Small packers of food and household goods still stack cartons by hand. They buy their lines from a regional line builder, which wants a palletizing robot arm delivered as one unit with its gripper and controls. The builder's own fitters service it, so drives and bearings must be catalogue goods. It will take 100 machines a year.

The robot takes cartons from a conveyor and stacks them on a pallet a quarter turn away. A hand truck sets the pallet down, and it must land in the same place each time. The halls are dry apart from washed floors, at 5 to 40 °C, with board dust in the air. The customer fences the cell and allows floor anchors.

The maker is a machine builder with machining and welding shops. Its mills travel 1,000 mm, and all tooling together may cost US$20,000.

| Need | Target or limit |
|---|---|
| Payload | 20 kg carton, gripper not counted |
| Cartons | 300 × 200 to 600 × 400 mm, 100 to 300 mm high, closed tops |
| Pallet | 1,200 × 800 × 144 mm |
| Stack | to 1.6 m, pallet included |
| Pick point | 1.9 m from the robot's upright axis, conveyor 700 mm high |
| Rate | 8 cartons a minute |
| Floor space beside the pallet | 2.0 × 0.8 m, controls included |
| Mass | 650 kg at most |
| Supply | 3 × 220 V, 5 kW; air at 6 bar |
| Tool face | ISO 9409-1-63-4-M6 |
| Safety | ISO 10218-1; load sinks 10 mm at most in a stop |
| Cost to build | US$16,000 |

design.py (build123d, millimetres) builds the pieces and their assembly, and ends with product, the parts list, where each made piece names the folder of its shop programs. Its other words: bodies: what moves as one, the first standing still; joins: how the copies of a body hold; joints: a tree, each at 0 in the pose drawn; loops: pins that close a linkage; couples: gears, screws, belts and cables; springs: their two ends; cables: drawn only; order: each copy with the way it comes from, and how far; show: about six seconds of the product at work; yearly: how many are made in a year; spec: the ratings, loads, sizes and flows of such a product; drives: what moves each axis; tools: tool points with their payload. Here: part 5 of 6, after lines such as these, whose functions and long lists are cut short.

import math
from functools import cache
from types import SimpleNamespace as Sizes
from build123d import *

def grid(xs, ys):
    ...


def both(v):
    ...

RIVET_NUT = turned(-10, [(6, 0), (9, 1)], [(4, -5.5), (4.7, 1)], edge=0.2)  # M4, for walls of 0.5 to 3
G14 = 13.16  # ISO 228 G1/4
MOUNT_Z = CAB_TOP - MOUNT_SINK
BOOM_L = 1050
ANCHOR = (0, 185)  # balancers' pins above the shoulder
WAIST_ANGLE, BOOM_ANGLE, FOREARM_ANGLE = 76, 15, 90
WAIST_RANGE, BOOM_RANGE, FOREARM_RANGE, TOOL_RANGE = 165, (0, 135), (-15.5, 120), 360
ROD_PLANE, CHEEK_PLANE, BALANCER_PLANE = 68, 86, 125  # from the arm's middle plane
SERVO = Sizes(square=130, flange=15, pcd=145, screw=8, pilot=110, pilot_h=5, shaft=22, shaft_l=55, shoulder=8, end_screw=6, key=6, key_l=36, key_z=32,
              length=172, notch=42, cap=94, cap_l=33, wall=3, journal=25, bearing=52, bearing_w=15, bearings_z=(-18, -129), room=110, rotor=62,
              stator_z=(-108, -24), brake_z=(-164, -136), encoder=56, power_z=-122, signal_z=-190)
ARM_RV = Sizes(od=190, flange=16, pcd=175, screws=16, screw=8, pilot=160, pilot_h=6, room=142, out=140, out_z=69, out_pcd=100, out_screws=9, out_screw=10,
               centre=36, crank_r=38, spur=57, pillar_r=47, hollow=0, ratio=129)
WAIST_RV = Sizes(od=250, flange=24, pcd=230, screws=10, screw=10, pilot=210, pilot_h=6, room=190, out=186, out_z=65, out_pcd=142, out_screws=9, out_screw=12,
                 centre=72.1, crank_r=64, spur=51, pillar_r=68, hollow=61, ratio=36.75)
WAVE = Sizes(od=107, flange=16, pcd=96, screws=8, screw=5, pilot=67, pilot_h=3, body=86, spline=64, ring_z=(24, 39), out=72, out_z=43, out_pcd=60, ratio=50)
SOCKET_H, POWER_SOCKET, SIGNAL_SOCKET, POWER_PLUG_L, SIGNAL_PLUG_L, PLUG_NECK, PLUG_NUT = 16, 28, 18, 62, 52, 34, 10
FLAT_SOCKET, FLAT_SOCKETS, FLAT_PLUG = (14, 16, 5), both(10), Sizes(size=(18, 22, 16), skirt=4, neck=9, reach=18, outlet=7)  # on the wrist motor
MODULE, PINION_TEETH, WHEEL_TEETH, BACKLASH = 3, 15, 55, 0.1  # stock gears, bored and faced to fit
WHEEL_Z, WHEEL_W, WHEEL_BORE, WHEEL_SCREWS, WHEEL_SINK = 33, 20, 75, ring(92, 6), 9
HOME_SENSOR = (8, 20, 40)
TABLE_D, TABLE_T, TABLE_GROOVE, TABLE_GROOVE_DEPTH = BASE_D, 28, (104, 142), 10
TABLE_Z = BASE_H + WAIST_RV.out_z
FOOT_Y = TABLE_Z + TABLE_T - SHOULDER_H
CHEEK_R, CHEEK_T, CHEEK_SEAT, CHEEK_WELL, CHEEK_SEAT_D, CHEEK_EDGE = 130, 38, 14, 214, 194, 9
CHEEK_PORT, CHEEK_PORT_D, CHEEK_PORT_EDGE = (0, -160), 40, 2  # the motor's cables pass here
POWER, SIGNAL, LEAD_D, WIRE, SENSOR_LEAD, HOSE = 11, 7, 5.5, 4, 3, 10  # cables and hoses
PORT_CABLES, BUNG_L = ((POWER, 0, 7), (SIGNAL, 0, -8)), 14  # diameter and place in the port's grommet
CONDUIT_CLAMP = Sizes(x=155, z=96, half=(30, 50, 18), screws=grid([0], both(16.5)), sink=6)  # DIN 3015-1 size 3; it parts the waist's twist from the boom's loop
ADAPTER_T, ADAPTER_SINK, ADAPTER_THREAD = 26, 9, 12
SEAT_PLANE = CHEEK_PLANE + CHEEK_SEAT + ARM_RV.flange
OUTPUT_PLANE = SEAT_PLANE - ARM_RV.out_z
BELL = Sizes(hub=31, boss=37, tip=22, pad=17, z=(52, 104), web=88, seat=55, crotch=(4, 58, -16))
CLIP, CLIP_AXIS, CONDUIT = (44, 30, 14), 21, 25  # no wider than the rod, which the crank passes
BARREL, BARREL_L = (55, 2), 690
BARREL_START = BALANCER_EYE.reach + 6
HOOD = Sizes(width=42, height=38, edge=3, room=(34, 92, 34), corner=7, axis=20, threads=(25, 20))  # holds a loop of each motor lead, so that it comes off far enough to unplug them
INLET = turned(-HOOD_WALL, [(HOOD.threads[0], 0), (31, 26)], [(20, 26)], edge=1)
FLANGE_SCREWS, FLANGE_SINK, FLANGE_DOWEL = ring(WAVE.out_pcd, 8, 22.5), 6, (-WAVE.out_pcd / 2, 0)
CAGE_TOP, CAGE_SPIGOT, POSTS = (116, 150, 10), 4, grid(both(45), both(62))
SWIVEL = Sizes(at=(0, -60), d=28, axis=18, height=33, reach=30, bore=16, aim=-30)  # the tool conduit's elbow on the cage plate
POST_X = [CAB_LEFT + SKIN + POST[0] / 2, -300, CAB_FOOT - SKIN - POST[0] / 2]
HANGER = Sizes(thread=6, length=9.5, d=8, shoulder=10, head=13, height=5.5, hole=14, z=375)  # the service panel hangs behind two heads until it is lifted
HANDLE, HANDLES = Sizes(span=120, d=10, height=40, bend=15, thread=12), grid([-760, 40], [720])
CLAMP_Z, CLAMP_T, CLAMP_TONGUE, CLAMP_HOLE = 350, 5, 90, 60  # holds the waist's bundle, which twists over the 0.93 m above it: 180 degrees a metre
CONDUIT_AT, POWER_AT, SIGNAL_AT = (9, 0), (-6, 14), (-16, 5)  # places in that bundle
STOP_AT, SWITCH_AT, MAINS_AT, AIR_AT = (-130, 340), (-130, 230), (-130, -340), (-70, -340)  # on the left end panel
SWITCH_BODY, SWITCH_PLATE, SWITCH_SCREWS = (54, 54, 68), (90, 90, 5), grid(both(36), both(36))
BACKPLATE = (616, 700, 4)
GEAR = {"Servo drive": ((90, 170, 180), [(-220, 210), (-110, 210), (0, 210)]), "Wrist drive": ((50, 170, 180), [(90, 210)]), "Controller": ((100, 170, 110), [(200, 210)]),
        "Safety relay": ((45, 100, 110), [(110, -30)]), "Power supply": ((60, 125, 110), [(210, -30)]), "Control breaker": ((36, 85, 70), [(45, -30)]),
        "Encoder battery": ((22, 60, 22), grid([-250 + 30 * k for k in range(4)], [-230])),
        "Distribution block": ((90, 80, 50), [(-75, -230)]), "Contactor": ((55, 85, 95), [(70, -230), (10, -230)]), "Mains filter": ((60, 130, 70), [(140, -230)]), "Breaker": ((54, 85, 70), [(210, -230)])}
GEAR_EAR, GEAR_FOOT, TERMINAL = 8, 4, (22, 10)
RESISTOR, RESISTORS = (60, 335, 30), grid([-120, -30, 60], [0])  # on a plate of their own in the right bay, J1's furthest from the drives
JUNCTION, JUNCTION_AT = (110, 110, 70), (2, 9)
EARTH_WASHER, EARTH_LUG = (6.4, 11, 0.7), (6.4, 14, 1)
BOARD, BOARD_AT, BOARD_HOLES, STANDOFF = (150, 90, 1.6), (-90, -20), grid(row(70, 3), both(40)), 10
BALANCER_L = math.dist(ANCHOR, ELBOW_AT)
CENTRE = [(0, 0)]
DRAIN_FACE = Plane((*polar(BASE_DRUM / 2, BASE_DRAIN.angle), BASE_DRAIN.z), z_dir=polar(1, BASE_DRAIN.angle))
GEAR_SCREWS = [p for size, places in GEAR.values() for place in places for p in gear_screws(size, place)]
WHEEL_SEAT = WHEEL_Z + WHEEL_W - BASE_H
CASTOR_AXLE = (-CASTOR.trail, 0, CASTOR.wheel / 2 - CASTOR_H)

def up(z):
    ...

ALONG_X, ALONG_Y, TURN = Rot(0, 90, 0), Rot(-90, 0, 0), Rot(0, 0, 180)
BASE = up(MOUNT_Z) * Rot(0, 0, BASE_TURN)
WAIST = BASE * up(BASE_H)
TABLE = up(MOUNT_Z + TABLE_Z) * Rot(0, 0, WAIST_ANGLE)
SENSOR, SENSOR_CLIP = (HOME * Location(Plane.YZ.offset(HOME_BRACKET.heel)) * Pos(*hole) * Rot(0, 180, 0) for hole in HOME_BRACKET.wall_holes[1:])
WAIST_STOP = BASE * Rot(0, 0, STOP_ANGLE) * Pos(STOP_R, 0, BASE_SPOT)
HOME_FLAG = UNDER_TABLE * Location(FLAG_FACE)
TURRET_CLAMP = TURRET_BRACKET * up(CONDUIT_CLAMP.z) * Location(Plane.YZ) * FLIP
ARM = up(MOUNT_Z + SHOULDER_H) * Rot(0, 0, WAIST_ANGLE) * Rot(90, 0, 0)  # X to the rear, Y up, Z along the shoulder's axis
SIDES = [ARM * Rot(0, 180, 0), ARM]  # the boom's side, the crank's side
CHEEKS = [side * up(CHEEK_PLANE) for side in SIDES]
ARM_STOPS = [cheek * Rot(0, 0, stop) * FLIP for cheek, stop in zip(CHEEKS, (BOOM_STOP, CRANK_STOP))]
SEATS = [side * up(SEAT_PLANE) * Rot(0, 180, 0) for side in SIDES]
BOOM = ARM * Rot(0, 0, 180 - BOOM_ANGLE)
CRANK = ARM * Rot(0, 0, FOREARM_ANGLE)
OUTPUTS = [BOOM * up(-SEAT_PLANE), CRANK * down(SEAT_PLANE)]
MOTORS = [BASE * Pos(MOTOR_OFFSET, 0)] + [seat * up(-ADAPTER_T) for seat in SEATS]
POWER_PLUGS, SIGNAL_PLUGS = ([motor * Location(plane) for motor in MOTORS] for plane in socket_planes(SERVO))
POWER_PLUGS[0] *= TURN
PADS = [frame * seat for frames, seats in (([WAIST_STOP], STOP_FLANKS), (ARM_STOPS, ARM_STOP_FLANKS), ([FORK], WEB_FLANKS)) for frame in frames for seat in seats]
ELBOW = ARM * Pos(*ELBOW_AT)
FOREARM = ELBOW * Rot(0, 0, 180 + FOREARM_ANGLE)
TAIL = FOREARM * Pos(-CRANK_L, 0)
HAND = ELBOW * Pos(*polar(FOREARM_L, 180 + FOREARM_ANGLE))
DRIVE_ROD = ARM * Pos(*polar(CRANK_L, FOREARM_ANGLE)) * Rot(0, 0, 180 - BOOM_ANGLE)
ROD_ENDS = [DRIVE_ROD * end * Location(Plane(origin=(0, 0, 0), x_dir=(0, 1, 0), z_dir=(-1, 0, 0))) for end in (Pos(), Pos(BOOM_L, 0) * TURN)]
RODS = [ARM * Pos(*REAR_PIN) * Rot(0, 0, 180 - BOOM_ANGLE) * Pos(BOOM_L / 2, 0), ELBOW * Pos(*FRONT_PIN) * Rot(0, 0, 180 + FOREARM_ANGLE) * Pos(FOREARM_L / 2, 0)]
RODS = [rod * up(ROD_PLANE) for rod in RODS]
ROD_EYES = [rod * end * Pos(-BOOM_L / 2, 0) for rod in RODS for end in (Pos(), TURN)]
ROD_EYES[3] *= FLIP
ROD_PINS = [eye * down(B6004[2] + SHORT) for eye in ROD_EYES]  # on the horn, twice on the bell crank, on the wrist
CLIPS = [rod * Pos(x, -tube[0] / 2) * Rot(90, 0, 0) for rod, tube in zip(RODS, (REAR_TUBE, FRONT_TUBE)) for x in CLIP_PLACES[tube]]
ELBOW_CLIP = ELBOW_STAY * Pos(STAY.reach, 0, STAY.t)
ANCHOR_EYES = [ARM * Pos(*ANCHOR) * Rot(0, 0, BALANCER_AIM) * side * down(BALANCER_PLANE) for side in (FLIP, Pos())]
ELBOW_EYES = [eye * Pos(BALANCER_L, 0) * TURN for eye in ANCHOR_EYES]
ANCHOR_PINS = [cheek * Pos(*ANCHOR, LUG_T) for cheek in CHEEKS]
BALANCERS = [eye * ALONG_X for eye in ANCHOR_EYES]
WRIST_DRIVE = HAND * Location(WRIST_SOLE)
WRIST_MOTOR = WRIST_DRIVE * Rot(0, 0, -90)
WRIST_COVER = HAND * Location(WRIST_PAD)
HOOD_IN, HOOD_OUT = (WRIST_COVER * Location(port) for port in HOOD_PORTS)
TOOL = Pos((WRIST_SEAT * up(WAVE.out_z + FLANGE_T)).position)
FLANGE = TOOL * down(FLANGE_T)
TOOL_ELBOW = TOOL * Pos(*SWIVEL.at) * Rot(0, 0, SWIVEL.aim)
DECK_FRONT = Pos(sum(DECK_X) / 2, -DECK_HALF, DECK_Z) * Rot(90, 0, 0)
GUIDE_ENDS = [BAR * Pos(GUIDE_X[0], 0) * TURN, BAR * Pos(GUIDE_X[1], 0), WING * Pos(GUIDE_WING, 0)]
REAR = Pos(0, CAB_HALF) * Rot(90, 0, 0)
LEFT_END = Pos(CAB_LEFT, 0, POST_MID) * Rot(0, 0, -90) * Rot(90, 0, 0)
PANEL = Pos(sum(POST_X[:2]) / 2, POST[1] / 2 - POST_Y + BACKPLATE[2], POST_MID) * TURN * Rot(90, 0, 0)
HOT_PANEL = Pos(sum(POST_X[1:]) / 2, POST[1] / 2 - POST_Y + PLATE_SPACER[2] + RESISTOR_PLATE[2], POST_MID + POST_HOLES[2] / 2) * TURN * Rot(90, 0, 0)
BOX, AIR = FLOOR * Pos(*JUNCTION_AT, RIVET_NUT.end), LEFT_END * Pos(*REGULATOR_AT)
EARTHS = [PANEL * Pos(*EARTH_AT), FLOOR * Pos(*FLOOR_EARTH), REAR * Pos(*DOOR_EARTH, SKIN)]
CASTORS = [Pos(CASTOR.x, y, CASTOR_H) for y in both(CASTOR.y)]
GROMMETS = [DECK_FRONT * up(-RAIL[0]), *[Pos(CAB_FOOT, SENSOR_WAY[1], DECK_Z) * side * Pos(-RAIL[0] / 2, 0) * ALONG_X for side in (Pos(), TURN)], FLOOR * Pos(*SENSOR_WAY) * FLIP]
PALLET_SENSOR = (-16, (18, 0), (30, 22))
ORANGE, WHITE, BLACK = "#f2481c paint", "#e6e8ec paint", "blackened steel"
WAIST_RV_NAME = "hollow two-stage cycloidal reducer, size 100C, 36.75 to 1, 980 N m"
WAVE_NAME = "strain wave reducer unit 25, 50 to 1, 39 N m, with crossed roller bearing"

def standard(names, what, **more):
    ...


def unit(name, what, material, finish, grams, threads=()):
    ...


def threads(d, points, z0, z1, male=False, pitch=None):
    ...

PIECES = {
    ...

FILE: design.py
    **unit("Waist reducer input", WAIST_RV_NAME, "alloy steel", "ground steel", 1150, threads(6, WHEEL_SCREWS, WHEEL_SEAT, WHEEL_SEAT + 13)),
    **unit("Circular spline", WAVE_NAME, "cast iron", BLACK, 680),
    **unit("Crossed roller bearing", WAVE_NAME, "bearing steel", BLACK, 200),
    **unit("Flexspline", WAVE_NAME, "alloy steel", "bright steel", 460, threads(5, FLANGE_SCREWS, WAVE.out_z, WAVE.out_z - 11)),
    **unit("Wave generator", WAVE_NAME, "bearing steel", "bright steel", 160),
    **unit("Power plug", "keyed angled circular plug with coupling nut, 7 poles, 25 A", "aluminium", "black paint", 110, threads(POWER_SOCKET, CENTRE, 0, -PLUG_NUT)),
    **unit("Encoder plug", "keyed circular plug with coupling nut, 7 poles, shielded", "aluminium", "black paint", 45, threads(SIGNAL_SOCKET, CENTRE, 0, -PLUG_NUT)),
    **unit("Wrist power plug", "keyed flat angled motor plug, 4 poles and 2 for the brake, 250 V 10 A", "PBT", "black plastic", 12),
    **unit("Wrist encoder plug", "keyed flat angled signal plug, 7 poles, shielded", "PBT", "grey plastic", 12),
    **unit("Stop pad", "polyurethane stop pad 50 x 40 x 20, 90 Shore A, with two sleeved counterbores for M5", "polyurethane", "black rubber", 48),
    **unit("Guide plug", "ribbed plug for box tube 120 x 50 x 3", "LDPE", "white plastic", 38),
    **unit("Hanger screw", "shoulder screw ISO 7379 8 x 10, M6", "alloy steel", BLACK, 11, threads(HANGER.thread, CENTRE, 0, -HANGER.length, True)),
    **unit("Panel handle", "bow handle 120 x 40, tapped M5", "aluminium", "black anodised aluminium", 38, threads(5, grid([0], both(HANDLE.span / 2)), 0, HANDLE.thread)),
    **unit("Pallet sensor", "photoelectric sensor M18, 24 V 0.5 W", "PBT", "black plastic", 40, threads(18, CENTRE, 0, PALLET_SENSOR[0], True)),
    **unit("Home sensor", "flat inductive sensor, 24 V 0.3 W", "PBT", "black plastic", 15),
    **unit("Castor fork", "plate castor 75 x 32, 150 kg", "steel", "zinc steel", 620),
    **unit("Castor wheel", "plate castor 75 x 32, 150 kg", "polyurethane", "black rubber", 190),
    **unit("Conduit clip", "conduit holder 25 with a latched strap, a gripping rib and two holes", "PA6", "black plastic", 16),
    **unit("Conduit clamp", "half of a ribbed pipe clamp DIN 3015-1, size 3, for 25", "PP", "black plastic", 12),
    **unit("Lead clip", "P-clip for a cable of 3", "PA6", "black plastic", 0.7),
    **unit("Conduit fitting", "straight fitting for conduit 25, M25 x 1.5", "PA6", "grey plastic", 18, threads(HOOD.threads[0], CENTRE, 0, INLET.start, True)),
    **unit("Conduit swivel", "swivel elbow fitting for conduit 20, M20 x 1.5", "PA6", "black plastic", 30, threads(20, CENTRE, 0, -CAGE_TOP[2], True)),
    **unit("Tube guard", "push-in insulating bush with a rounded mouth, for a 52 bore", "PA6", "black plastic", 10),
    **unit("Vacuum fitting", "push-in fitting G1/4 for 10 mm hose", "brass", "nickel", 30, threads(G14, CENTRE, 0, -8, True)),
    **unit("Ejector", "multistage vacuum ejector 350 l/min with 24 V 3 W valves and vacuum switch", "PA6-GF30", "black plastic", 520),
    **unit("Servo drive", "servo drive 3 x 220 V, 2 kW, 12 A, 32 A peak, separate control supply, safe torque off", "aluminium", "dark grey plastic", 2300),
    **unit("Wrist drive", "servo drive 220 V, 400 W, 2.8 A, 10 A peak, separate control supply, safe torque off, built-in braking resistor", "aluminium", "dark grey plastic", 1000),
    **unit("Controller", "four-axis robot controller with fieldbus and 16 inputs and outputs, 24 V 20 W", "steel", "grey paint", 1400),
    **unit("Safety relay", "configurable safety relay, eight two-channel inputs, reset and feedback inputs, instant and delayed outputs, 24 V 3 W", "PC V0", "yellow plastic", 300),
    **unit("Power supply", "power supply 220 V to 24 V, 240 W", "aluminium", "aluminium", 950),
    **unit("Braking resistor", "braking resistor 30 ohm 600 W in aluminium case, with thermal switch", "aluminium", "aluminium", 1150),
    **unit("Control breaker", "circuit breaker, 2 poles, C6", "PC V0", "white plastic", 240),
    **unit("Encoder battery", "encoder battery box with a primary cell ER14505, 3.6 V 2.4 Ah, blocking diode and keyed plug", "ABS V0", "black plastic", 35),
    **unit("Distribution block", "covered distribution terminal block, 4 poles, 40 A", "PC V0", "grey plastic", 300),
    **unit("Contactor", "contactor, 3 poles, 25 A, 24 V coil, with mirror contact", "PC V0", "grey plastic", 520),
    **unit("Mains filter", "three-phase mains filter, 20 A", "steel", "zinc steel", 900),
    **unit("Breaker", "circuit breaker, 3 poles, C20", "PC V0", "white plastic", 360),
    **unit("Junction box", "sealed harness junction box IP65 with conduit fitting and sockets", "PA6", "grey plastic", 450),
    **unit("Air regulator", "air filter regulator G1/4, 6 bar", "aluminium", "grey paint", 480),
    **unit("Earth lug", "ring terminal M6", "copper", "tin", 1),
    **unit("Earth toothed washer", "toothed lock washer DIN 6798 A 6.4", "spring steel", "zinc steel", 0.35),
    **unit("Frame grommet", "rubber grommet for a 20 hole in a 3 wall", "rubber", "black rubber", 3),
    **unit("Deck grommet", "rubber grommet for a 20 hole in a 5 wall", "rubber", "black rubber", 4),
    **standard("Clip nut, Floor nut", "blind rivet nut M4, flat head, sheet 0.5-3, steel", material="steel", finish="zinc steel", grams=1.4, threads=threads(4, CENTRE, RIVET_NUT.inside[0][1], RIVET_NUT.start)),
    **unit("Top grommet", "slit strain relief bung 20 for a cable of 3", "rubber", "black rubber", 7),
    **unit("Lead grommet", "slit strain relief bung 20 for a cable of 4", "rubber", "black rubber", 7),
    **unit("Harness grommet", "slit strain relief bung 60 for a conduit of 25 and cables of 11 and 7", "rubber", "black rubber", 45),
    **unit("Cheek grommet", "slit strain relief bung 40 for cables of 11 and 7", "rubber", "black rubber", 25),
    **unit("Board standoff", "hexagon standoff M3 x 10, male and female", "brass", "brass", 2, threads(3, CENTRE, 0, -6, True) + threads(3, CENTRE, STANDOFF, STANDOFF - 7)),
    **unit("Plate spacer", "spacer sleeve 5.3 x 12 x 4", "steel", "zinc steel", 3),
    **unit("Stop button", "one-piece emergency stop button for a 22 hole, with two opening contacts", "PC", "red plastic", 50, threads(22, CENTRE, 0, -16, True)),
    **unit("Release button", "push button for a 22 hole, spring return, 24 V 3 A", "PC", "blue plastic", 30, threads(22, CENTRE, 0, -16, True)),
    **unit("Release selector", "key selector switch for a 22 hole, off and four ways, 24 V 3 A", "PC", "black plastic", 60, threads(22, CENTRE, 0, -16, True)),
    **standard("Pendant socket, Guard socket, Conveyor socket", "coded circular panel socket for a 22 hole, 19 poles, 24 V", material="brass", finish="nickel", grams=50,
               threads=threads(22, CENTRE, 0, -16, True)),
    **unit("Panel nut", "panel nut M22 x 1.5", "PA6", "black plastic", 3, threads(22, CENTRE, 0, 7)),
    **unit("Main switch", "main switch 32 A, 3 poles and earth terminal, front mounting", "PC V0", "red plastic", 260),
    **unit("Fan", "cabinet filter fan 255 x 255 with mat, finger guard and plug, 230 m3/h, 24 V 50 W", "ABS V0", "grey plastic", 1700),
    **unit("Outlet filter", "cabinet outlet filter 255 x 255 with mat", "ABS V0", "grey plastic", 420),
    **unit("Mains gland", "cable gland M20 x 1.5", "PA6", "black plastic", 15, threads(20, CENTRE, 0, -15, True)),
    **unit("Air inlet", "bulkhead push-in union for 8 mm tube, M20 x 1.5", "brass", "nickel", 70, threads(20, CENTRE, 0, -15, True)),
}


def copies(names, *numbers):
    """copies("Pin, Cap", 1, 3): Pin-1 to Pin-3 and Cap-1 to Cap-3; with one number or none, that copy or the first."""
    first, last = (numbers[0], numbers[-1]) if numbers else (1, 1)
    return [f"{name}-{k}" for name in names.split(", ") for k in range(first, last + 1)]


def batch(names, count, k):
    """The k-th set of so many copies."""
    return copies(names, count * (k - 1) + 1, count * k)


def point(frame, x=0, y=0, z=0):
    return [round(v, 4) for v in (frame * Pos(x, y, z)).position]


def way(frame, x=0, y=0, z=1):
    return [round(v, 6) for v in ((frame * Pos(x, y, z)).position - frame.position).normalized()]


def servo_still(k):
    return copies("Servo frame, Servo stator, Servo brake, Servo encoder, Servo cap", k) + batch("Servo bearing", 2, k)


def reducer_still(prefix, k):
    return copies(f"{prefix} reducer case", k) + batch(f"{prefix} main bearing", 2, k)


def reducer_turning(prefix, k):
    return copies(f"{prefix} reducer output", k) + batch(f"{prefix} cycloid disc", 2, k) + batch(f"{prefix} eccentric", 3, k)


def rod_pivot(k):
    return copies("Rod pin, Rod pin screw, Short spacer", k) + batch("Rod bearing inner", 2, k)


ROD_NAMES = {1: "Rear rod", 2: "Front rod"}

def levelling_rod(k):
    return (copies(f"{ROD_NAMES[k]} tube") + copies(f"{ROD_NAMES[k]} eye", 1, 2) + batch("Rod circlip", 2, k) + batch("Rod bearing outer", 4, k)
            + batch("Conduit clip", 3, k) + batch("Clip nut, Clip screw", 6, k))


WRIST_SERVO = copies("Wrist servo frame, Wrist servo stator, Wrist servo brake, Wrist servo encoder, Wrist servo cap") + copies("Wrist servo bearing", 1, 2)
HANDS = {1: "far", 2: "near"}

BODIES = {
    "base": copies("Base"),
    "waist rotor": copies("Servo rotor, Servo key, Waist pinion, Pinion washer, Pinion screw"),
    "waist gear": copies("Waist wheel, Waist reducer input, Gear bearing inner") + copies("Wheel screw", 1, 6),
    "turret": copies("Turret table, Table diamond pin, Waist nipple, Cable tube, Tube O-ring, Turret apron, Boom cheek, Crank cheek") + reducer_turning("Waist", 1)
    + copies("Striker, Striker dowel, Home flag, Conduit bracket") + copies("Flag screw, Conduit bracket screw, Conduit clamp, Conduit clamp screw", 1, 2)
    + copies("Striker screw, Apron screw, Cheek grommet, Balancer lug, Reducer O-ring, Motor adapter, Input seal, Arm nipple, Arm drain plug, Anchor pin, Anchor pin screw, Eye bearing inner", 1, 2)
    + copies("Cheek dowel, Cheek diamond pin", 1, 2) + copies("Cable tube screw, Lug screw", 1, 4) + copies("Cheek screw, Arm servo screw", 1, 8) + copies("Table screw", 1, 9)
    + copies("Adapter screw", 1, 32) + reducer_still("Arm", 1) + reducer_still("Arm", 2) + servo_still(2) + servo_still(3) + copies("Servo O-ring, Power plug, Encoder plug", 2, 3)
    + rod_pivot(1) + copies("Long spacer, Arm stop, Stop dowel, Tube guard", 1, 2) + copies("Arm stop screw", 1, 4) + copies("Stop pad", 3, 6) + copies("Pad screw", 5, 12),
    "boom rotor": copies("Servo rotor, Servo key", 2) + copies("Arm input gear, Input gear screw", 1),
    "crank rotor": copies("Servo rotor, Servo key", 3) + copies("Arm input gear, Input gear screw", 2),
    "boom": copies("Boom hub, Boom tube, Boom fork, Output diamond pin, Elbow shaft, Elbow sleeve, Elbow nut, Preload ring, Inner spacer, Elbow spacer") + reducer_turning("Arm", 1) + copies("Hub washer, Hub screw", 1, 9)
    + copies("Sleeve screw, Elbow pad screw", 1, 4) + copies("Elbow bearing cone, End cap, End cap screw, Pivot bearing inner", 1, 2) + copies("Stop pad", 7, 8) + copies("Eye bearing inner", 3, 4),
    "crank": copies("Crank, Crank pin, Crank pin screw, Rod end ball") + copies("End cap", 3) + copies("Output diamond pin", 2) + reducer_turning("Arm", 2) + copies("Crank screw", 1, 9),
    "drive rod": copies("Drive tube") + copies("Rod end, Rod nut, Rod stud", 1, 2),
    "forearm": copies("Forearm head, Forearm tube, Forearm eye, Elbow circlip, Tail pin, Tail bush, Tail screw") + copies("Elbow bearing cup, Elbow seal", 1, 2)
    + copies("Rod end ball, Outer spacer, Pivot circlip", 2) + copies("Pivot bearing outer", 3, 4),
    "bell crank": copies("Bell crank, Outer spacer, Pivot circlip") + copies("Pivot bearing outer", 1, 2) + rod_pivot(2) + rod_pivot(3)
    + copies("Conduit stay") + copies("Conduit clip", 7) + copies("Stay screw, Elbow clip screw", 1, 2),
    "rear rod": levelling_rod(1),
    "front rod": levelling_rod(2),
    **{f"{hand} barrel": copies("Balancer barrel, Barrel liner, Anchor eye, Eye bearing outer, Eye circlip, Barrel cap, Barrel pin, Barrel nose, Guide bush, Balancer spring", k) for k, hand in HANDS.items()},
    **{f"{hand} plunger": copies("Plunger tube, Balancer eye, Spring seat", k) + copies("Eye bearing outer, Eye circlip", k + 2) + batch("Plunger stud, Plunger nut", 2, k) for k, hand in HANDS.items()},
    "wrist": copies("Wrist housing, Wrist shaft, Wrist bush, Wrist shaft screw, Wrist plate, Circular spline, Crossed roller bearing, Wrist O-ring, Wrist cover, Conduit fitting") + WRIST_SERVO
    + copies("Wrist power plug, Wrist encoder plug") + copies("Wrist plug screw", 1, 2) + copies("Conduit swivel", 2)
    + copies("Wrist plate screw, Wrist servo screw, Cover screw", 1, 4) + copies("Wrist reducer screw", 1, 8) + copies("Pivot bearing inner", 3, 4) + copies("Inner spacer", 2) + rod_pivot(4),
    "tool rotor": copies("Wrist servo rotor, Wrist servo key, Wave generator, Wave generator screw"),
    "tool": copies("Tool flange, Flange dowel, Flexspline, Cage plate, Conduit swivel, Tool dowel, Gripper yoke, Ejector") + copies("Ejector screw, Vacuum chamber, Vacuum fitting, Foam pad", 1, 2)
    + copies("Tool screw, Cage post, Post top screw, Post foot screw, Cap gasket, Chamber cap", 1, 4) + copies("Flange screw, Chamber screw", 1, 8) + copies("Cap screw", 1, 16),
    "front castor": copies("Castor wheel", 1),
    "rear castor": copies("Castor wheel", 2),
}


def joined(how, first, others):
    return [[first, other, how] for other in others]


JOINS = [
    # MIG welds of deck and cabinet; the skins are stitched from inside
    *[join for rail in copies("Deck front rail, Deck rear rail") for join in joined("weld", rail, copies("Deck end rail", 1, 2) + copies("Deck bearer, Deck plate"))],
    *joined("weld", "Deck front rail-1", ["Deck foot-1", "Deck foot-3"]), *joined("weld", "Deck rear rail-1", ["Deck foot-2", "Deck foot-4"]),
    # The sills' pull passes straight into the end rail and the bearer under them, and from there to the feet
    *joined("weld", "Deck plate-1", copies("Deck end rail", 1, 2) + ["Deck bearer-1", "End sill-2"]),
    *[join for k in (1, 2) for join in joined("weld", f"Deck end rail-{k}", batch("Deck foot", 2, k))],
    *joined("weld", "Harness plate-1", ["Frame post-3", "Frame post-6"]), ["Guide bar-1", "Guide wing-1", "weld"],
    *[join for k in (1, 2) for join in joined("weld", f"Long sill-{k}", copies("End sill", 1, 2) + copies("Deck plate, Castor bar, Cabinet floor") + batch("Frame post", 3, k))],
    *[join for k in (1, 2) for join in joined("weld", f"Long rail-{k}", copies("End rail", 1, 2) + copies("Cross rail, Top plate") + batch("Frame post", 3, k))],
    *joined("weld", "Front panel-1", copies("Frame post", 1, 3)), *joined("weld", "Knee panel-1", ["Frame post-3", "Frame post-6"]), *joined("weld", "Switch panel-1", ["Frame post-1", "Frame post-4"]),
    # TIG welds of the links, in jigs; their seats are bored and faced afterwards, and the plungers ground
    *joined("weld", "Boom tube-1", copies("Boom hub, Boom fork")), *joined("weld", "Forearm tube-1", copies("Forearm head, Forearm eye")), *joined("weld", "Drive tube-1", copies("Rod stud", 1, 2)),
    *[join for k in (1, 2) for join in joined("weld", f"{ROD_NAMES[k]} tube-1", copies(f"{ROD_NAMES[k]} eye", 1, 2)) + joined("weld", f"Plunger tube-{k}", batch("Plunger stud", 2, k))],
    *[[f"Balancer barrel-{k}", f"Barrel nose-{k}", "weld"] for k in (1, 2)],
    *[[f"{a}-{k}", f"{b}-{k}", "press"] for k in (1, 2) for a, b in (("Guide bush", "Barrel nose"), ("Barrel pin", "Barrel cap"), ("Input seal", "Motor adapter"))],
    ["Output diamond pin-1", "Boom hub-1", "press"], ["Output diamond pin-2", "Crank-1", "press"], ["Crank pin-1", "Crank-1", "press"],
    *joined("press", "Base-1", copies("Tube seal")), *joined("press", "Top plate-1", copies("Base dowel, Base diamond pin")), *joined("press", "Turret table-1", copies("Cheek dowel, Cheek diamond pin", 1, 2) + copies("Table diamond pin, Striker dowel")),
    *joined("press", "Cage plate-1", copies("Tool dowel")), *joined("press", "Forearm head-1", copies("Elbow seal, Elbow bearing cup", 1, 2)),
    *[[f"Earth stud-{k}", sheet, "press"] for k, sheet in enumerate(copies("Backplate, Cabinet floor, Service panel"), 1)],
    *joined("crimp", "Cabinet floor-1", copies("Floor nut", 1, 2)), *[join for k in (1, 2) for join in joined("crimp", f"{ROD_NAMES[k]} tube-1", batch("Clip nut", 6, k))],
    *[[f"Stop dowel-{k}", f"Arm stop-{k}", "press"] for k in (1, 2)],
    *joined("press", "Cable tube-1", copies("Tube guard", 1, 2)), ["Flange dowel-1", "Tool flange-1", "press"], ["Gear bearing inner-1", "Waist reducer input-1", "press"],
    *joined("press", "Guide bar-1", copies("Guide plug", 1, 2)), ["Guide wing-1", "Guide plug-3", "press"],
    ["Lead grommet-1", "Lead plate-1", "press"], ["Harness grommet-1", "Harness plate-1", "press"],
    ["Cheek grommet-1", "Boom cheek-1", "press"], ["Cheek grommet-2", "Crank cheek-1", "press"], ["Top grommet-1", "Top plate-1", "press"],
    *[[f"Foam pad-{k}", f"Vacuum chamber-{k}", "glue"] for k in (1, 2)],  # self-adhesive, peeled off when worn
]


# ---------------------------------------------------------------- motion


def hinge(name, on, moves, frame, sense=1, **more):
    return {"name": name, "type": "hinge", "on": on, "moves": moves, "at": point(frame), "axis": way(frame, z=sense), **more}


def pinned(a, b, frame):
    return {"between": [a, b], "at": point(frame), "axis": way(frame)}


BOOM_TRAVEL = [a - BOOM_ANGLE for a in BOOM_RANGE]
FOREARM_TRAVEL = [FOREARM_ANGLE - a for a in FOREARM_RANGE[::-1]]
STROKE = [BOOM_L - ANCHOR[1] - BALANCER_L - 1, math.hypot(BOOM_L, ANCHOR[1]) - BALANCER_L + 1]

JOINTS = [
    hinge("J1 waist", "base", "turret", TABLE, range=both(WAIST_RANGE)),
    # J2 and J3 have their whole ranges only together: the controller keeps 30 to 150 degrees between boom and forearm, and the elbow's pads lie beyond; "after" only centres the other
    hinge("J2 boom", "turret", "boom", ARM * up(-OUTPUT_PLANE), -1, range=BOOM_TRAVEL, after={"J3 forearm": sum(FOREARM_TRAVEL) / 2}),
    hinge("J3 forearm", "turret", "crank", ARM * up(OUTPUT_PLANE), -1, range=FOREARM_TRAVEL, after={"J2 boom": 90 - sum(FOREARM_RANGE) / 2 - BOOM_ANGLE}),
    hinge("elbow", "boom", "forearm", ELBOW, -1),
    hinge("wrist pin", "forearm", "wrist", HAND, -1),
    hinge("J4 tool", "wrist", "tool", FLANGE, -1, range=both(TOOL_RANGE)),
    hinge("crank pin", "crank", "drive rod", DRIVE_ROD, -1),  # a ball, as at the rod's other end; both work in one plane
    hinge("bell crank pivot", "boom", "bell crank", ELBOW * up(sum(BELL.z) / 2), -1),
    hinge("horn pin", "turret", "rear rod", ROD_EYES[0], -1),
    hinge("front rod pin", "bell crank", "front rod", ROD_EYES[2], -1),
    *[hinge(f"{hand} anchor", "turret", f"{hand} barrel", ANCHOR_EYES[k - 1]) for k, hand in HANDS.items()],
    *[{**hinge(f"{hand} balancer", f"{hand} barrel", f"{hand} plunger", BALANCERS[k - 1] * up(BARREL_START + BARREL_L)), "type": "slide", "range": STROKE} for k, hand in HANDS.items()],
    hinge("waist gear", "base", "waist gear", WAIST),
    hinge("waist rotor", "base", "waist rotor", MOTORS[0]),
    hinge("boom rotor", "turret", "boom rotor", MOTORS[1], -1),
    hinge("crank rotor", "turret", "crank rotor", MOTORS[2]),
    hinge("tool rotor", "wrist", "tool rotor", WRIST_MOTOR, -1),
    *[hinge(name, "base", name, castor * Pos(*CASTOR_AXLE) * ALONG_Y) for name, castor in zip(("front castor", "rear castor"), CASTORS)],  # their forks swivel too
]

LOOPS = [pinned("drive rod", "forearm", TAIL), pinned("rear rod", "bell crank", ROD_EYES[1]), pinned("front rod", "wrist", ROD_EYES[3]),
         *[pinned(f"{hand} plunger", "boom", ELBOW_EYES[k - 1]) for k, hand in HANDS.items()]]

COUPLES = [
    {"follows": "waist gear", "drive": "J1 waist", "ratio": WAIST_RV.ratio, "between": ["Waist reducer input-1", "Waist reducer output-1"], "unit": True},
    {"follows": "waist rotor", "drive": "waist gear", "ratio": -WHEEL_TEETH / PINION_TEETH, "between": ["Waist pinion-1", "Waist wheel-1"]},
    {"follows": "boom rotor", "drive": "J2 boom", "ratio": ARM_RV.ratio, "between": ["Arm input gear-1", "Arm reducer output-1"], "unit": True},
    {"follows": "crank rotor", "drive": "J3 forearm", "ratio": ARM_RV.ratio, "between": ["Arm input gear-2", "Arm reducer output-2"], "unit": True},
    {"follows": "tool rotor", "drive": "J4 tool", "ratio": -WAVE.ratio, "between": ["Wave generator-1", "Flexspline-1"], "unit": True},
]

# 7.7 N m rated and 23 peak at 2500 rpm through 135 or 129 to 1, and 1.27 N m at 3000 rpm through 50 to 1; at 78 %, and capped by the reducer
DRIVES = [
    {"joint": "J1 waist", "by": ["Servo stator-1", "Servo rotor-1"], "rated": 810, "peak": 2400, "speed": 111, "brake": True},
    {"joint": "J2 boom", "by": ["Servo stator-2", "Servo rotor-2"], "rated": 770, "peak": 1960, "speed": 116, "brake": True},
    {"joint": "J3 forearm", "by": ["Servo stator-3", "Servo rotor-3"], "rated": 770, "peak": 1960, "speed": 116, "brake": True},
    {"joint": "J4 tool", "by": ["Wrist servo stator-1", "Wrist servo rotor-1"], "rated": 39, "peak": 98, "speed": 360, "brake": True},
]


# ---------------------------------------------------------------- order of assembly

WORLD = Pos()


def put(names, frame=WORLD, travel=60, side=(0, 0, 1)):
    """A step: the copies come from that side of the frame; a negative travel turns the side round."""
    sense = math.copysign(1, travel)
    return {"put": [names] if isinstance(names, str) else names, "from": way(frame, *[sense * v for v in side]), "travel": abs(travel)}


def led_in(names, *moves):
    """A step of several straight moves, from its place outward."""
    return {"put": [names] if isinstance(names, str) else names, "path": [list(move) for move in moves]}


def group(name, first, *steps):
    return {"group": name, "steps": [{"put": [first] if isinstance(first, str) else first}, *steps]}


X, Y = (1, 0, 0), (0, 1, 0)
REARWARD = (0, 500, 0)  # out through the cabinet's service opening


def bearing_pair(k, frame):
    return [put(copies("Pivot bearing inner, Pivot bearing outer", 2 * k - 1), frame, 70), put(f"Outer spacer-{k}", frame), put(f"Inner spacer-{k}", frame),
            put(copies("Pivot bearing inner, Pivot bearing outer", 2 * k), frame), put(f"Pivot circlip-{k}", frame, 20)]


def pad_steps(pair, screws="Pad screw", first=1):
    return [put(names, PADS[n - 1], 25) for n in (2 * pair - 1, 2 * pair) for names in (f"Stop pad-{n}", batch(screws, 2, n + 1 - first))]


def stop_group(k):
    return group(f"stop {k}", f"Arm stop-{k}", put(f"Stop dowel-{k}", ARM_STOPS[k - 1], -25), *pad_steps(k + 1))


def cheek_steps(k, link, *fasteners):
    """A cheek on the bench takes its reducer, adapter, link, stop and grommet."""
    seat = SEATS[k - 1]
    return [put(reducer_still("Arm", k) + reducer_turning("Arm", k), seat, -100), put(f"Reducer O-ring-{k}", seat, -30), put(f"@adapter {k}", seat, -40),
            put(batch("Adapter screw", 16, k), seat, -60), put(link, seat, 40), *[put(copies(name, 1, 9), seat) for name in fasteners],
            put(f"@stop {k}", seat, 90), put(batch("Arm stop screw", 2, k), seat, 90), put(f"Cheek grommet-{k}", seat, -20)]


EARTH_STACK = "Earth toothed washer, Earth lug, Earth nut"


def earth_stud(k):
    return put(f"Earth stud-{k}", EARTHS[k - 1], -20)


def earth_steps(k):
    return [put(name, EARTHS[k - 1], 20) for name in copies(EARTH_STACK, k)]


def lug_steps(k):
    return [put(f"Balancer lug-{k}", CHEEKS[k - 1], 60, Y), put(batch("Lug screw", 2, k), CHEEKS[k - 1], 40)]


def rod_group(k):
    eyes = [(n, ROD_EYES[n - 1]) for n in (2 * k - 1, 2 * k)]
    return group(f"rod {k}", f"{ROD_NAMES[k]} tube-1", *[put(f"{ROD_NAMES[k]} eye-{2 - n % 2}", eye, -30, X) for n, eye in eyes],
                 *[step for n, eye in eyes for step in (put(copies("Rod bearing inner, Rod bearing outer", 2 * n - 1), eye, 40), put(copies("Rod bearing inner, Rod bearing outer", 2 * n), eye, 30),
                                                        put(f"Rod circlip-{n}", eye, 15), put(f"Short spacer-{n}", eye, 15))],
                 *[put(batch(name, count, k), CLIPS[3 * k - 1], 50) for name, count in (("Clip nut", 6), ("Conduit clip", 3), ("Clip screw", 6))])


def balancer_groups(k):
    axis = BALANCERS[k - 1]
    eyes = [group(f"eye {n}", f"{name}-{k}", put(copies("Eye bearing inner, Eye bearing outer", n), eye, 30), put(f"Eye circlip-{n}", eye, 15))
            for n, name, eye in ((k, "Anchor eye", ANCHOR_EYES[k - 1]), (k + 2, "Balancer eye", ELBOW_EYES[k - 1]))]
    return [*eyes, group(f"barrel {k}", f"Balancer barrel-{k}", put(f"Barrel nose-{k}", axis, 30), *[put(name, axis, -BARREL_L - 20) for name in copies("Guide bush, Barrel liner", k)]),
            group(f"balancer {k}", f"Plunger tube-{k}", put(f"Plunger stud-{2 * k - 1}", axis, -40), put(f"Plunger stud-{2 * k}", axis, 40), put(f"Spring seat-{k}", axis, -50),
                  put(f"Plunger nut-{2 * k - 1}", axis, -25), put(f"Balancer spring-{k}", axis, BARREL_L + 20), put(f"@barrel {k}", axis, 950), put(f"Plunger nut-{2 * k}", axis, 50),
                  put(f"@eye {k + 2}", axis, 40), put(f"Barrel cap-{k}", axis, -30), put(f"Barrel pin-{k}", axis, 55, X), put(f"@eye {k}", axis, -40))]


ORDER = [
    {"put": ["Deck front rail-1"]}, put(copies("Deck end rail", 1, 2) + copies("Deck bearer"), travel=100), put("Deck rear rail-1", WORLD, 60, Y),
    put(copies("Deck foot", 1, 2), WORLD, -130, X), put(copies("Deck foot", 3, 4), WORLD, 130, X), put("Deck plate-1"),
    put(copies("Long sill", 1, 2)), put(copies("End sill", 1, 2), travel=80), put("Castor bar-1", travel=-30),
    group("floor", "Cabinet floor-1", earth_stud(2), put(copies("Floor nut", 1, 2), travel=20)), put("@floor"), put(copies("Frame post", 1, 6)),
    put("Harness plate-1", WORLD, -120, X),
    group("top frame", "Top plate-1", put(copies("Long rail", 1, 2), travel=-60), put(copies("End rail", 1, 2) + copies("Cross rail"), travel=-100)), put("@top frame"),
    put("Knee panel-1", WORLD, 120, X), put("Switch panel-1", LEFT_END), put("Front panel-1", WORLD, -40, Y),
    put(copies("Castor fork, Castor wheel", 1), WORLD, -120, Y), put(copies("Castor fork, Castor wheel", 2), WORLD, 120, Y), put(copies("Castor screw", 1, 8), travel=-20),
    put("Lead plate-1", DECK_FRONT, 20), put(copies("Lead plate screw", 1, 2) + copies("Lead grommet"), DECK_FRONT, 20), led_in("Harness grommet-1", (0, 0, 30), REARWARD),
    group("pallet guide", "Guide bar-1", put("Guide wing-1", DECK_FRONT, 20), *[put(f"Guide plug-{k}", end, 25, X) for k, end in enumerate(GUIDE_ENDS, 1)],
          put(copies("Guide rod", 1, 2) + copies("Pallet sensor"), DECK_FRONT, -25), put(copies("Guide bar screw", 1, 2), DECK_FRONT, 80), put(copies("Guide collar", 1, 2), DECK_FRONT, -25)),
    put("@pallet guide", DECK_FRONT, 40), put(copies("Crush tube", 1, 2), DECK_FRONT, -70), put(copies("Guide rod screw", 1, 2), DECK_FRONT, -90),
    *[put(f"Frame grommet-{k}", place, -20) for k, place in enumerate(GROMMETS, 1)], put("Deck grommet-1", travel=-20), put("Top grommet-1", travel=20),
    group("backplate", "Backplate-1", earth_stud(1), *earth_steps(1), put([c for name, (_, places) in GEAR.items() for c in copies(name, 1, len(places))] + copies("Board standoff", 1, 6), PANEL, 30),
          put("Brake board-1", PANEL, 200), put(copies("Switchgear screw", 1, len(GEAR_SCREWS)) + copies("Board screw", 1, 6), PANEL, 20)),
    {**led_in("@backplate", (-180, 60, 0), REARWARD), "turn": {"at": point(PANEL, -BACKPLATE[0] / 2, 0, -BACKPLATE[2]), "axis": [0, 0, 1], "angle": -50}},
    led_in(copies("Backplate screw", 1, 4), (0, 300, 0), (60, 0, 0), REARWARD),
    group("resistors", "Resistor plate-1", put(copies("Braking resistor", 1, 3), HOT_PANEL, 30), put(copies("Resistor screw", 1, 6), HOT_PANEL, 20), put(copies("Plate spacer", 1, 2), HOT_PANEL, -10)),
    led_in("@resistors", (2, 10, 0), (0, 200, 0), (-490, 0, 0), REARWARD), led_in(copies("Resistor plate screw", 1, 4), (0, 300, 0), (-60, 0, 0), REARWARD),
    put(copies("Stop button, Release button, Release selector, Pendant socket, Guard socket, Conveyor socket, Main switch, Mains gland, Air inlet, Air regulator"), LEFT_END, 80),
    put(copies("Main switch screw", 1, 4) + copies("Regulator screw", 1, 2), LEFT_END, 40),
    led_in(copies("Panel nut", 1, 6) + copies("Bulkhead nut", 1, 2), (60, 0, 0), REARWARD),
    led_in("Junction box-1", (0, 0, 10), REARWARD), led_in(copies("Floor screw", 1, 2), (0, 0, 200), REARWARD),
    *[led_in(name, (0, 0, 30), REARWARD) for name in copies(EARTH_STACK, 2)],
    # waist
    group("waist reducer", reducer_still("Waist", 1) + reducer_turning("Waist", 1) + copies("Waist reducer input"), put("Waist O-ring-1", travel=-40), put("Waist wheel-1", travel=-20),
          put(copies("Wheel screw", 1, 6), travel=-35), put(copies("Gear bearing inner, Gear bearing outer"), travel=-20)),
    group("waist servo", servo_still(1) + copies("Servo rotor, Servo key"), put("Servo O-ring-1", travel=70), put("Waist pinion-1"), put("Pinion washer-1", travel=10), put("Pinion screw-1", travel=25)),
    group("waist", "Base-1", put("Tube seal-1", travel=70), put("Waist drain plug-1", BASE * Location(DRAIN_FACE), 15), put("@waist reducer", travel=70), put(copies("Waist case screw", 1, 10)),
          put("Home bracket-1"), put(copies("Home bracket screw", 1, 2), travel=20), put(copies("Home sensor, Lead clip"), SENSOR, 20),
          put(copies("Home sensor screw", 1, 2) + copies("Lead clip screw"), SENSOR, 20)),
    put(copies("Base dowel, Base diamond pin"), travel=20), put("@waist"), put(copies("Base screw", 1, 4)),
    put("Stop block-1", WAIST_STOP, 60, X), put(copies("Stop block screw", 1, 2), travel=80), *pad_steps(1),
    led_in("@waist servo", (0, 0, -200), REARWARD), led_in(copies("Waist servo screw", 1, 4), (0, 0, -260), REARWARD),
    # Table, hub and crank go on their reducers with liquid gasket; listed dry
    group("table", "Turret table-1", put(copies("Cheek dowel, Cheek diamond pin", 1, 2), travel=20), put(copies("Table diamond pin, Striker dowel"), travel=-20),
          put("Striker-1", travel=-25), put(copies("Striker screw", 1, 2)), put("Home flag-1", HOME_FLAG, 20), put(copies("Flag screw", 1, 2), HOME_FLAG, 20)),
    put("@table", travel=100), put(copies("Table screw", 1, 9) + copies("Waist nipple")),
    group("cable tube", "Cable tube-1", put("Tube guard-1", travel=25), put("Tube guard-2", travel=-25)),
    put("Tube O-ring-1", travel=20), put("@cable tube", travel=190), put(copies("Cable tube screw", 1, 4), travel=30),
    put(copies("Turret apron, Conduit bracket")), put(copies("Apron screw, Conduit bracket screw", 1, 2), travel=30),
    put("Conduit clamp-1", TURRET_CLAMP, 20), put("Conduit clamp-2", TURRET_CLAMP, 20), put(copies("Conduit clamp screw", 1, 2), TURRET_CLAMP, 45),
    # shoulder
    *[group(f"adapter {k}", f"Motor adapter-{k}", put(f"Input seal-{k}", SEATS[k - 1], 25), put(f"Arm nipple-{k}", SEATS[k - 1], 15, X), put(f"Arm drain plug-{k}", SEATS[k - 1], -15, X)) for k in (1, 2)],
    group("boom", "Boom tube-1", put("Boom hub-1", BOOM, -30, X), put("Boom fork-1", BOOM, 30, X), put("Output diamond pin-1", OUTPUTS[0], -20), *pad_steps(4, "Elbow pad screw", 7)),
    stop_group(1), stop_group(2), group("crank", "Crank-1", put("Crank pin-1", CRANK, 70), put("Output diamond pin-2", OUTPUTS[1], -20)),
    group("boom cheek", "Boom cheek-1", *cheek_steps(1, "@boom", "Hub washer", "Hub screw")), group("crank cheek", "Crank cheek-1", *lug_steps(2), *cheek_steps(2, "@crank", "Crank screw")),
    put("@boom cheek", travel=40), led_in("@crank cheek", (0, 0, 15), Vector(way(ARM)) * 150),
    *[led_in(batch("Cheek screw", 4, k), (0, 0, 47), Vector(way(side)) * 120) for k, side in enumerate(SIDES, 1)],
    *[group(f"servo {k}", servo_still(k) + copies("Servo rotor, Servo key", k), put(f"Servo O-ring-{k}", MOTORS[k - 1], 70), put(f"Arm input gear-{k - 1}", MOTORS[k - 1]),
            put(f"Input gear screw-{k - 1}", MOTORS[k - 1], 35)) for k in (2, 3)],
    *[step for k in (1, 2) for step in (put(f"@servo {k + 1}", MOTORS[k], -90), put(batch("Arm servo screw", 4, k), MOTORS[k], -200))],
    led_in(copies("Power plug, Encoder plug"), Vector(way(POWER_PLUGS[0])) * 12, (0, 0, -40), REARWARD), *[put(copies("Power plug, Encoder plug", k), POWER_PLUGS[k - 1], 20) for k in (2, 3)],
    # drive rod and elbow
    group("drive rod", "Drive tube-1",
          *[step for k, end in enumerate(ROD_ENDS, 1) for step in (put(f"Rod stud-{k}", end, 35), put(f"Rod nut-{k}", end, 50), put(copies("Rod end, Rod end ball", k), end, 40))]),
    put("@drive rod", ARM, -30), put("End cap-3", ARM, -20), put("Crank pin screw-1", ARM, -30),
    group("forearm", "Forearm tube-1", put("Forearm head-1", FOREARM, -30, X), put("Forearm eye-1", FOREARM, 30, X), put("Elbow circlip-1", ARM, 40),
          put(copies("Elbow bearing cup, Elbow bearing cone", 2), ARM, -40), put("Elbow seal-2", ARM, -20), put("Preload ring-1", ARM, 40),
          put(copies("Elbow bearing cup, Elbow bearing cone", 1), ARM, 40), put("Elbow seal-1", ARM, 20), *bearing_pair(2, ARM)),
    put("@forearm", ARM, -120, X), put("Elbow sleeve-1", ARM, -40), put(copies("Sleeve screw", 1, 4), ARM, -30), put("Elbow shaft-1", ARM, 190), put("Elbow nut-1", ARM, -80),
    rod_group(1),
    group("bell crank", "Bell crank-1", *bearing_pair(1, ARM), put("Conduit stay-1", ARM, 20), put("Conduit clip-7", ARM, 20), put(copies("Stay screw, Elbow clip screw", 1, 2), ARM, 40),
          *[put(name, ROD_PINS[1], 50) for name in ("@rod 1", "Rod pin-2", "Rod pin screw-2")]),
    {**put("@bell crank", ARM, 90), "turn": {"at": point(ELBOW), "axis": way(ARM), "angle": 12}},  # its rod then swings down behind the horn
    # wrist
    group("tool flange", "Tool flange-1", put("Flange dowel-1", WRIST_DRIVE, -20)),
    group("wrist drive", "Wrist plate-1", put(WRIST_SERVO + copies("Wrist servo rotor, Wrist servo key"), WRIST_DRIVE, -40), put(copies("Wrist servo screw", 1, 4), WRIST_DRIVE, -130),
          put("Wave generator-1", WRIST_DRIVE, 40), put("Wave generator screw-1", WRIST_DRIVE, 20), put("Wrist O-ring-1", WRIST_DRIVE, 30),
          put(copies("Circular spline, Crossed roller bearing, Flexspline"), WRIST_DRIVE, 40), put(copies("Wrist reducer screw", 1, 8), WRIST_DRIVE),
          put("@tool flange", WRIST_DRIVE, 20), put(copies("Flange screw", 1, 8), WRIST_DRIVE, 30)),
    group("wrist cover", "Wrist cover-1", put("Conduit fitting-1", HOOD_IN, 20), put("Conduit swivel-2", HOOD_OUT, 20)),
    group("wrist", "Wrist housing-1", put("@wrist drive", WRIST_DRIVE, 135), put(copies("Wrist plate screw", 1, 4), WRIST_DRIVE),
          put(copies("Wrist power plug, Wrist encoder plug"), WRIST_COVER, 30), put(copies("Wrist plug screw", 1, 2), WRIST_COVER, 30),
          put("@wrist cover", WRIST_COVER, 30), put(copies("Cover screw", 1, 4), WRIST_COVER, 50)),
    put("@wrist", ARM, -100, X), put("Wrist shaft-1", ARM, 100), put("Wrist bush-1", ARM, -40), put("Wrist shaft screw-1", ARM, -45),
    # rods and balancers
    rod_group(2), put("@rod 2", RODS[1], -100, Y),
    *[put(f"{name}-{k}", ROD_PINS[k - 1], 50) for k in (1, 3, 4) for name in ("Rod pin", "Rod pin screw")],
    put("Tail pin-1", ARM), put("Tail bush-1", ARM, -30), put("Tail screw-1", ARM, -40), *lug_steps(1),
    # The balancers go on and come off with the boom upright, where a spring presses 0.2 kN; listed with the boom as it stands
    put("Elbow spacer-1", ARM, 40), *balancer_groups(1), *balancer_groups(2),
    *[put(name, pin, 40) for k, pin in enumerate(ANCHOR_PINS, 1)
      for name in (f"Long spacer-{k}", f"@balancer {k}", copies("Anchor pin, End cap", k), copies("Anchor pin screw, End cap screw", k))],
    # gripper
    group("cage plate", "Cage plate-1", put(copies("Tool dowel, Conduit swivel"), travel=20)),
    put("@cage plate", travel=-40), put(copies("Tool screw", 1, 4), travel=-30),
    *[group(f"chamber {k}", f"Vacuum chamber-{k}",
            *[put(names, WORLD, travel, X) for n, travel in ((2 * k - 1, 30), (2 * k, -30)) for names in (f"Cap gasket-{n}", f"Chamber cap-{n}", batch("Cap screw", 4, n))],
            put(f"Vacuum fitting-{k}", travel=20), put(f"Foam pad-{k}", travel=-20)) for k in (1, 2)],
    group("gripper", "Gripper yoke-1", put(copies("Ejector") + copies("Cage post", 1, 4), travel=20), put(copies("Ejector screw", 1, 2), travel=20), put(copies("Post foot screw", 1, 4), travel=-30),
          put("@chamber 1", travel=-40), put("@chamber 2", travel=-40), put(copies("Chamber screw", 1, 8), travel=30)),
    put("@gripper", travel=-20), *[led_in(f"Post top screw-{k}", (0, 0, 25), (x, y, 0)) for k, (x, y) in enumerate(POSTS, 1)],
    group("service panel", "Service panel-1", earth_stud(3), *earth_steps(3), put(copies("Panel handle", 1, 2), REAR, -20), put(copies("Handle screw", 1, 4), REAR, 20),
          put(copies("Fan, Outlet filter"), REAR, -120), put(copies("Filter screw", 1, 8), REAR, -20)),
    put(copies("Hanger screw", 1, 2), REAR, -20), led_in("@service panel", (0, 0, (HANGER.hole - HANGER.d) / 2), (0, 130, 0)), put(copies("Panel screw", 1, 9), REAR, -20),
]


# ---------------------------------------------------------------- cables and hoses


def via(body, frame, place, heading):
    return [[body, point(frame, *place), way(frame, *heading)]]


def laid(body, frame, d, *corners):
    """Straight runs through the corners, rounded to three and a half diameters."""
    corners = [Vector(c) for c in corners]
    heads = [(b - a).normalized() for a, b in zip(corners, corners[1:])]
    through = via(body, frame, corners[0], heads[0])
    for corner, a, b in zip(corners[1:], heads, heads[1:]):
        back = 3.5 * d * math.tan(math.radians(a.get_angle(b)) / 2)
        through += via(body, frame, corner - a * back, a) + via(body, frame, corner + b * back, b)
    return through + via(body, frame, corners[-1], heads[-1])


def cable(d, through, finish="black rubber"):
    return {"d": d, "finish": finish, "through": through}


def fixed(d, *corners, finish="black rubber"):
    return cable(d, laid("base", WORLD, d, *corners), finish)


def terminal(name, level, x=0, k=0, out=None):
    """A point on the upper (1) or lower (-1) terminal strip of a unit on the backplate, or so far out from the plate before it."""
    (_, h, d), places = GEAR[name]
    return point(PANEL, places[k][0] + x, places[k][1] + level * h / 4, out or d + TERMINAL[1])


def into(end, out):
    return terminal(*end, out=out), terminal(*end)


def jumper(d, a, b, out, finish="black rubber"):
    return fixed(d, *into(a, out)[::-1], *into(b, out), finish=finish)


def level_run(start, z, end, out):
    """Corners from a point above or below height z, along that height, to a terminal."""
    before, on = into(end, out)
    return start, (*start[:2], z), (*before[:2], z), before, on


CLAMPED, CLAMP_LEVEL = CLAMP_Z - MOUNT_Z - TABLE_Z, TABLE_T + CONDUIT_CLAMP.z  # the bundle's clamp and the conduit's, seen from the table


def to_clamp(d, place, z, end):
    """From a drive's terminal along height z, and up into the bundle's clamp."""
    x, y, top = point(TABLE, *place, CLAMPED)
    before, on = into(end, 300)
    return laid("base", WORLD, d, on, before, (*before[:2], z), (x - 150, y, z), (x, y, z), (x, y, top))


def shoulder_cables(k):
    side, port = 3 - 2 * k, TABLE_T + CHEEK_PORT[1] - FOOT_Y
    plug_y = side * (SEAT_PLANE + ADAPTER_T - SERVO.signal_z)
    (power, signal), (high, low) = ((x, side * y) for x, y in (POWER_AT, SIGNAL_AT)), (port + y for *_, y in PORT_CABLES)
    return [cable(POWER, to_clamp(POWER, power, CLAMP_Z - 52 - 14 * k, ("Servo drive", -1, -25, k))
                  + laid("turret", TABLE, POWER, (*power, 0), (*power, high), (0, side * CHEEK_PLANE, high), (0, side * (CHEEK_PLANE + CHEEK_T + 4), high))[1:]
                  + via("turret", POWER_PLUGS[k], (0, PLUG_NECK, POWER_PLUG_L - 15), (0, -1, 0))),
            cable(SIGNAL, to_clamp(SIGNAL, signal, CLAMP_Z - 32 - 10 * k, ("Servo drive", -1, 25, k))
                  + laid("turret", TABLE, SIGNAL, (*signal, 0), (*signal, low), (0, side * CHEEK_PLANE, low), (0, plug_y, low),
                         (0, plug_y, TABLE_T - FOOT_Y - SERVO.cap / 2 - SOCKET_H - SIGNAL_PLUG_L))[1:])]


def clipped(body, clips):
    return [spot for clip in clips for x in both(CLIP[0] / 2) for spot in via(body, clip, (x, 0, CLIP_AXIS), X)]


AXES = [("Servo drive", 0), ("Servo drive", 1), ("Servo drive", 2), ("Wrist drive", 0)]
BOX_SIDE, SWITCH_INLET = -JUNCTION[0] / 2, (SWITCH_AT[0], SWITCH_AT[1] - SWITCH_BODY[1] / 2, -58.5)
HOME_LEAD = point(SENSOR, 0, -HOME_SENSOR[2] / 2, HOME_SENSOR[0] / 2)  # it leaves downward, and crosses the base's rim 36 under the flag


def from_box(d, y, end, out):
    before, on = into(end, out)
    start = point(BOX, BOX_SIDE, y, 40)
    return fixed(d, start, point(BOX, BOX_SIDE - 60, y, 40), (*before[:2], start[2]), before, on)


def on_lug(k, x, y):
    """A wire's last two points, onto that side of an earth lug."""
    return [point(EARTHS[k - 1], 8.5 * x, 8.5 * y, z) for z in (40, EARTH_WASHER[2] + EARTH_LUG[2])]


def earth_wire(*corners):
    return fixed(WIRE, *corners, finish="green and yellow plastic")


def from_left_end(d, place, depth, end, out, finish="black rubber"):
    before, on = into(end, out)
    start = point(LEFT_END, *place, -depth)
    return fixed(d, start, (before[0], *start[1:]), before, on, finish=finish)


def on_board(x, y, out):
    return [point(PANEL * Pos(*BOARD_AT), x, y, z) for z in (out, STANDOFF + BOARD[2])]


def on_resistor(k, x):
    """A wire's last two points, onto a braking resistor's lower terminals."""
    return [point(HOT_PANEL * Pos(*RESISTORS[k]), x, -RESISTOR[1] / 4, z) for z in (90, RESISTOR[2] + TERMINAL[1])]


def from_resistor(d, k, x, end, out):
    (before, on), (ahead, last) = on_resistor(k, x), into(end, out)
    return fixed(d, on, before, (POST_X[1] + 30, ahead[1], before[2] + 12 * k), ahead, last, finish="white silicone")


# The conduit's slack over the wrist pin: 470 long, of which the raised forearm needs 440
WRIST_BOW = [spot for place, heading in (((-198, 300, 120), (-0.65, -0.2, 0.75)), ((-288, 234, 132), (-0.5, -0.7, -0.6)), ((-268, 181, 40), (0.75, -0.1, -0.6)))
             for spot in via("wrist", HAND, place, heading)]

ARM_RUN = (via("base", BOX, (0, 0, JUNCTION[2] + 20), (0, 0, 1)) + via("base", TABLE, (*CONDUIT_AT, CLAMPED), (0, 0, 1))
           + laid("turret", TABLE, CONDUIT, (*CONDUIT_AT, 0), (*CONDUIT_AT, CLAMP_LEVEL), (CONDUIT_CLAMP.x + CONDUIT_CLAMP.half[0] / 2, 0, CLAMP_LEVEL))[1:]
           + via("turret", ARM, (265, -108, 18), (1, 0.55, 0.35)) + via("turret", ARM, (335, -10, 60), (0, 1, 0.1))
           + via("rear rod", RODS[0], (-BOOM_L / 2, -52, 0), X) + clipped("rear rod", CLIPS[:3])
           + via("bell crank", ELBOW, (232, 142, 122), (-1, 0.05, 0.25)) + clipped("bell crank", [ELBOW_CLIP])
           + via("bell crank", ELBOW, (-85, 172, 118), (-1, 0.05, -0.25)) + via("front rod", ELBOW, (-188, 72, 80), (0.1, -1, -0.2)) + clipped("front rod", CLIPS[3:])
           + WRIST_BOW)


def in_conduit(x):
    return [[body, [round(v, 4) for v in Vector(place) + Vector(way(ARM)) * x], heading] for body, place, heading in ARM_RUN]


def wrist_lead(plug):
    """Through the arm's conduit, down the cover's hood, and round a loop up into its plug."""
    x, p, r = math.copysign(3, (WRIST_COVER.inverse() * plug).position.X), FLAT_PLUG, 3 * LEAD_D + 0.5
    turn = p.reach + 18
    return cable(LEAD_D, in_conduit(x) + [spot for z in (INLET.end, INLET.start) for spot in via("wrist", HOOD_IN, (x, 0, z), (0, 0, -1))]
                 + via("wrist", plug, (0, turn, p.outlet + 2 * r), Y) + via("wrist", plug, (0, turn + r, p.outlet + r), (0, 0, -1))
                 + [spot for y in (turn, p.reach) for spot in via("wrist", plug, (0, y, p.outlet), (0, -1, 0))])


# 3 x 220 V, 13 A: cord, main switch, C20 breaker, filter, two contactors in series, distribution block, then the four drives (12 A, 32 A peak; the wrist's 2.8 A).
# Control supply, 220 V, 1 A: from the filter, ahead of the contactors, through the C6 breaker and on from drive to drive; logic, fieldbus and encoders stay alive through every stop.
# Encoders: each counts turns on a 3.6 V cell of its own, which joins its cable at the drive's plug; so an axis keeps its place when it is moved with the main switch off.
# Braking: J1, J2 and J3 each have a resistor of 30 ohm and 600 W (4.9 kW peak; J1's 510 J twice in a 6 s cycle are 170 W, or 28 %); J4's is inside its drive.
# The three thermal switches open in series on an input of the safety relay, so that a hot resistor or a stuck chopper drops both contactors.
# 24 V, 10 A: power supply behind the filter; it feeds controller, safety relay, fan (2 A), sensors, ejector valves and, through the safety relay, the brake board (3 A).
# J1, J2, J3: each its own drive, a power cable (4 x 2.5 mm2 and two brake cores) and an encoder cable; those of J2 and J3 pass through the waist's tube and their cheek.
# J4: wrist drive, junction box, arm conduit, hood, plugs, motor. Ejector valves and vacuum switch: controller, junction box, arm conduit, tool conduit.
# Brakes: each drive's brake output pulls one relay on the brake board, whose contact feeds the brake cores. Home and pallet sensors: controller inputs.
# A diode and a 47 V suppressor in series lie across each brake, which therefore closes in 25 to 45 ms: on a trip the load sinks 5 mm at most.
# Brake release: 24 V from ahead of the safety relay, through the held button and the key selector, to one brake at a time; it works with the drives off.
# Safety relay, six inputs of two channels: the cabinet's stop button; pendant socket (stop, enabling switch, mode key); guard socket (gate switch, stop outside the fence; also the reset).
# With the key at automatic the gate must be shut and the enabling switch counts for nothing; at teach that switch alone stands in for the gate, and the relay tells the controller
# to keep to 250 mm/s. Turning the key is a stop, and needs a reset.
# Its outputs: the controller brakes the axes; 0.5 s later both torque-off channels of all four drives, both contactors and the brakes' supply drop. The contactors' mirror contacts bar a reset.
# Pendant (screen, jog keys and start) and conveyor reach the controller by their sockets; they stand with the fence outside the arm's reach and are left out
# Earth: from the cord's terminal on the main switch to a stud on the backplate, on to those of frame and service panel, and by the fourth core of each motor's cable to base, turret and wrist.
# Air, 6 bar: regulator outside the cabinet, inlet, junction box, conduits, ejector.
# Each cable is drawn as one strand, and the ejector's lead and air hose inside the two conduits are left undrawn
CABLES = [
    cable(CONDUIT, ARM_RUN + via("wrist", HOOD_IN, (0, 0, INLET.end), (0, 0, -1)), "#8f979c plastic"),
    # The tool conduit runs from a swivel under the hood to one on top of the cage, and winds round the reducer alone: a full turn either way takes 490 of its 560 mm
    cable(20, via("wrist", HOOD_OUT, (SWIVEL.reach, 0, SWIVEL.axis), X) + via("wrist", TOOL, (80, -62, 52), (1, 0.65, -0.3)) + via("wrist", TOOL, (165, -10, 22), (1, 0.3, -0.3))
          + via("tool", TOOL, (240, -65, -8), (0.05, -1, -0.25)) + via("tool", TOOL, (170, -135, -14), (-1, 0.1, 0.15))
          + via("tool", TOOL_ELBOW, (SWIVEL.reach, 0, SWIVEL.axis), (-1, 0, 0)), "#6f777c plastic"),
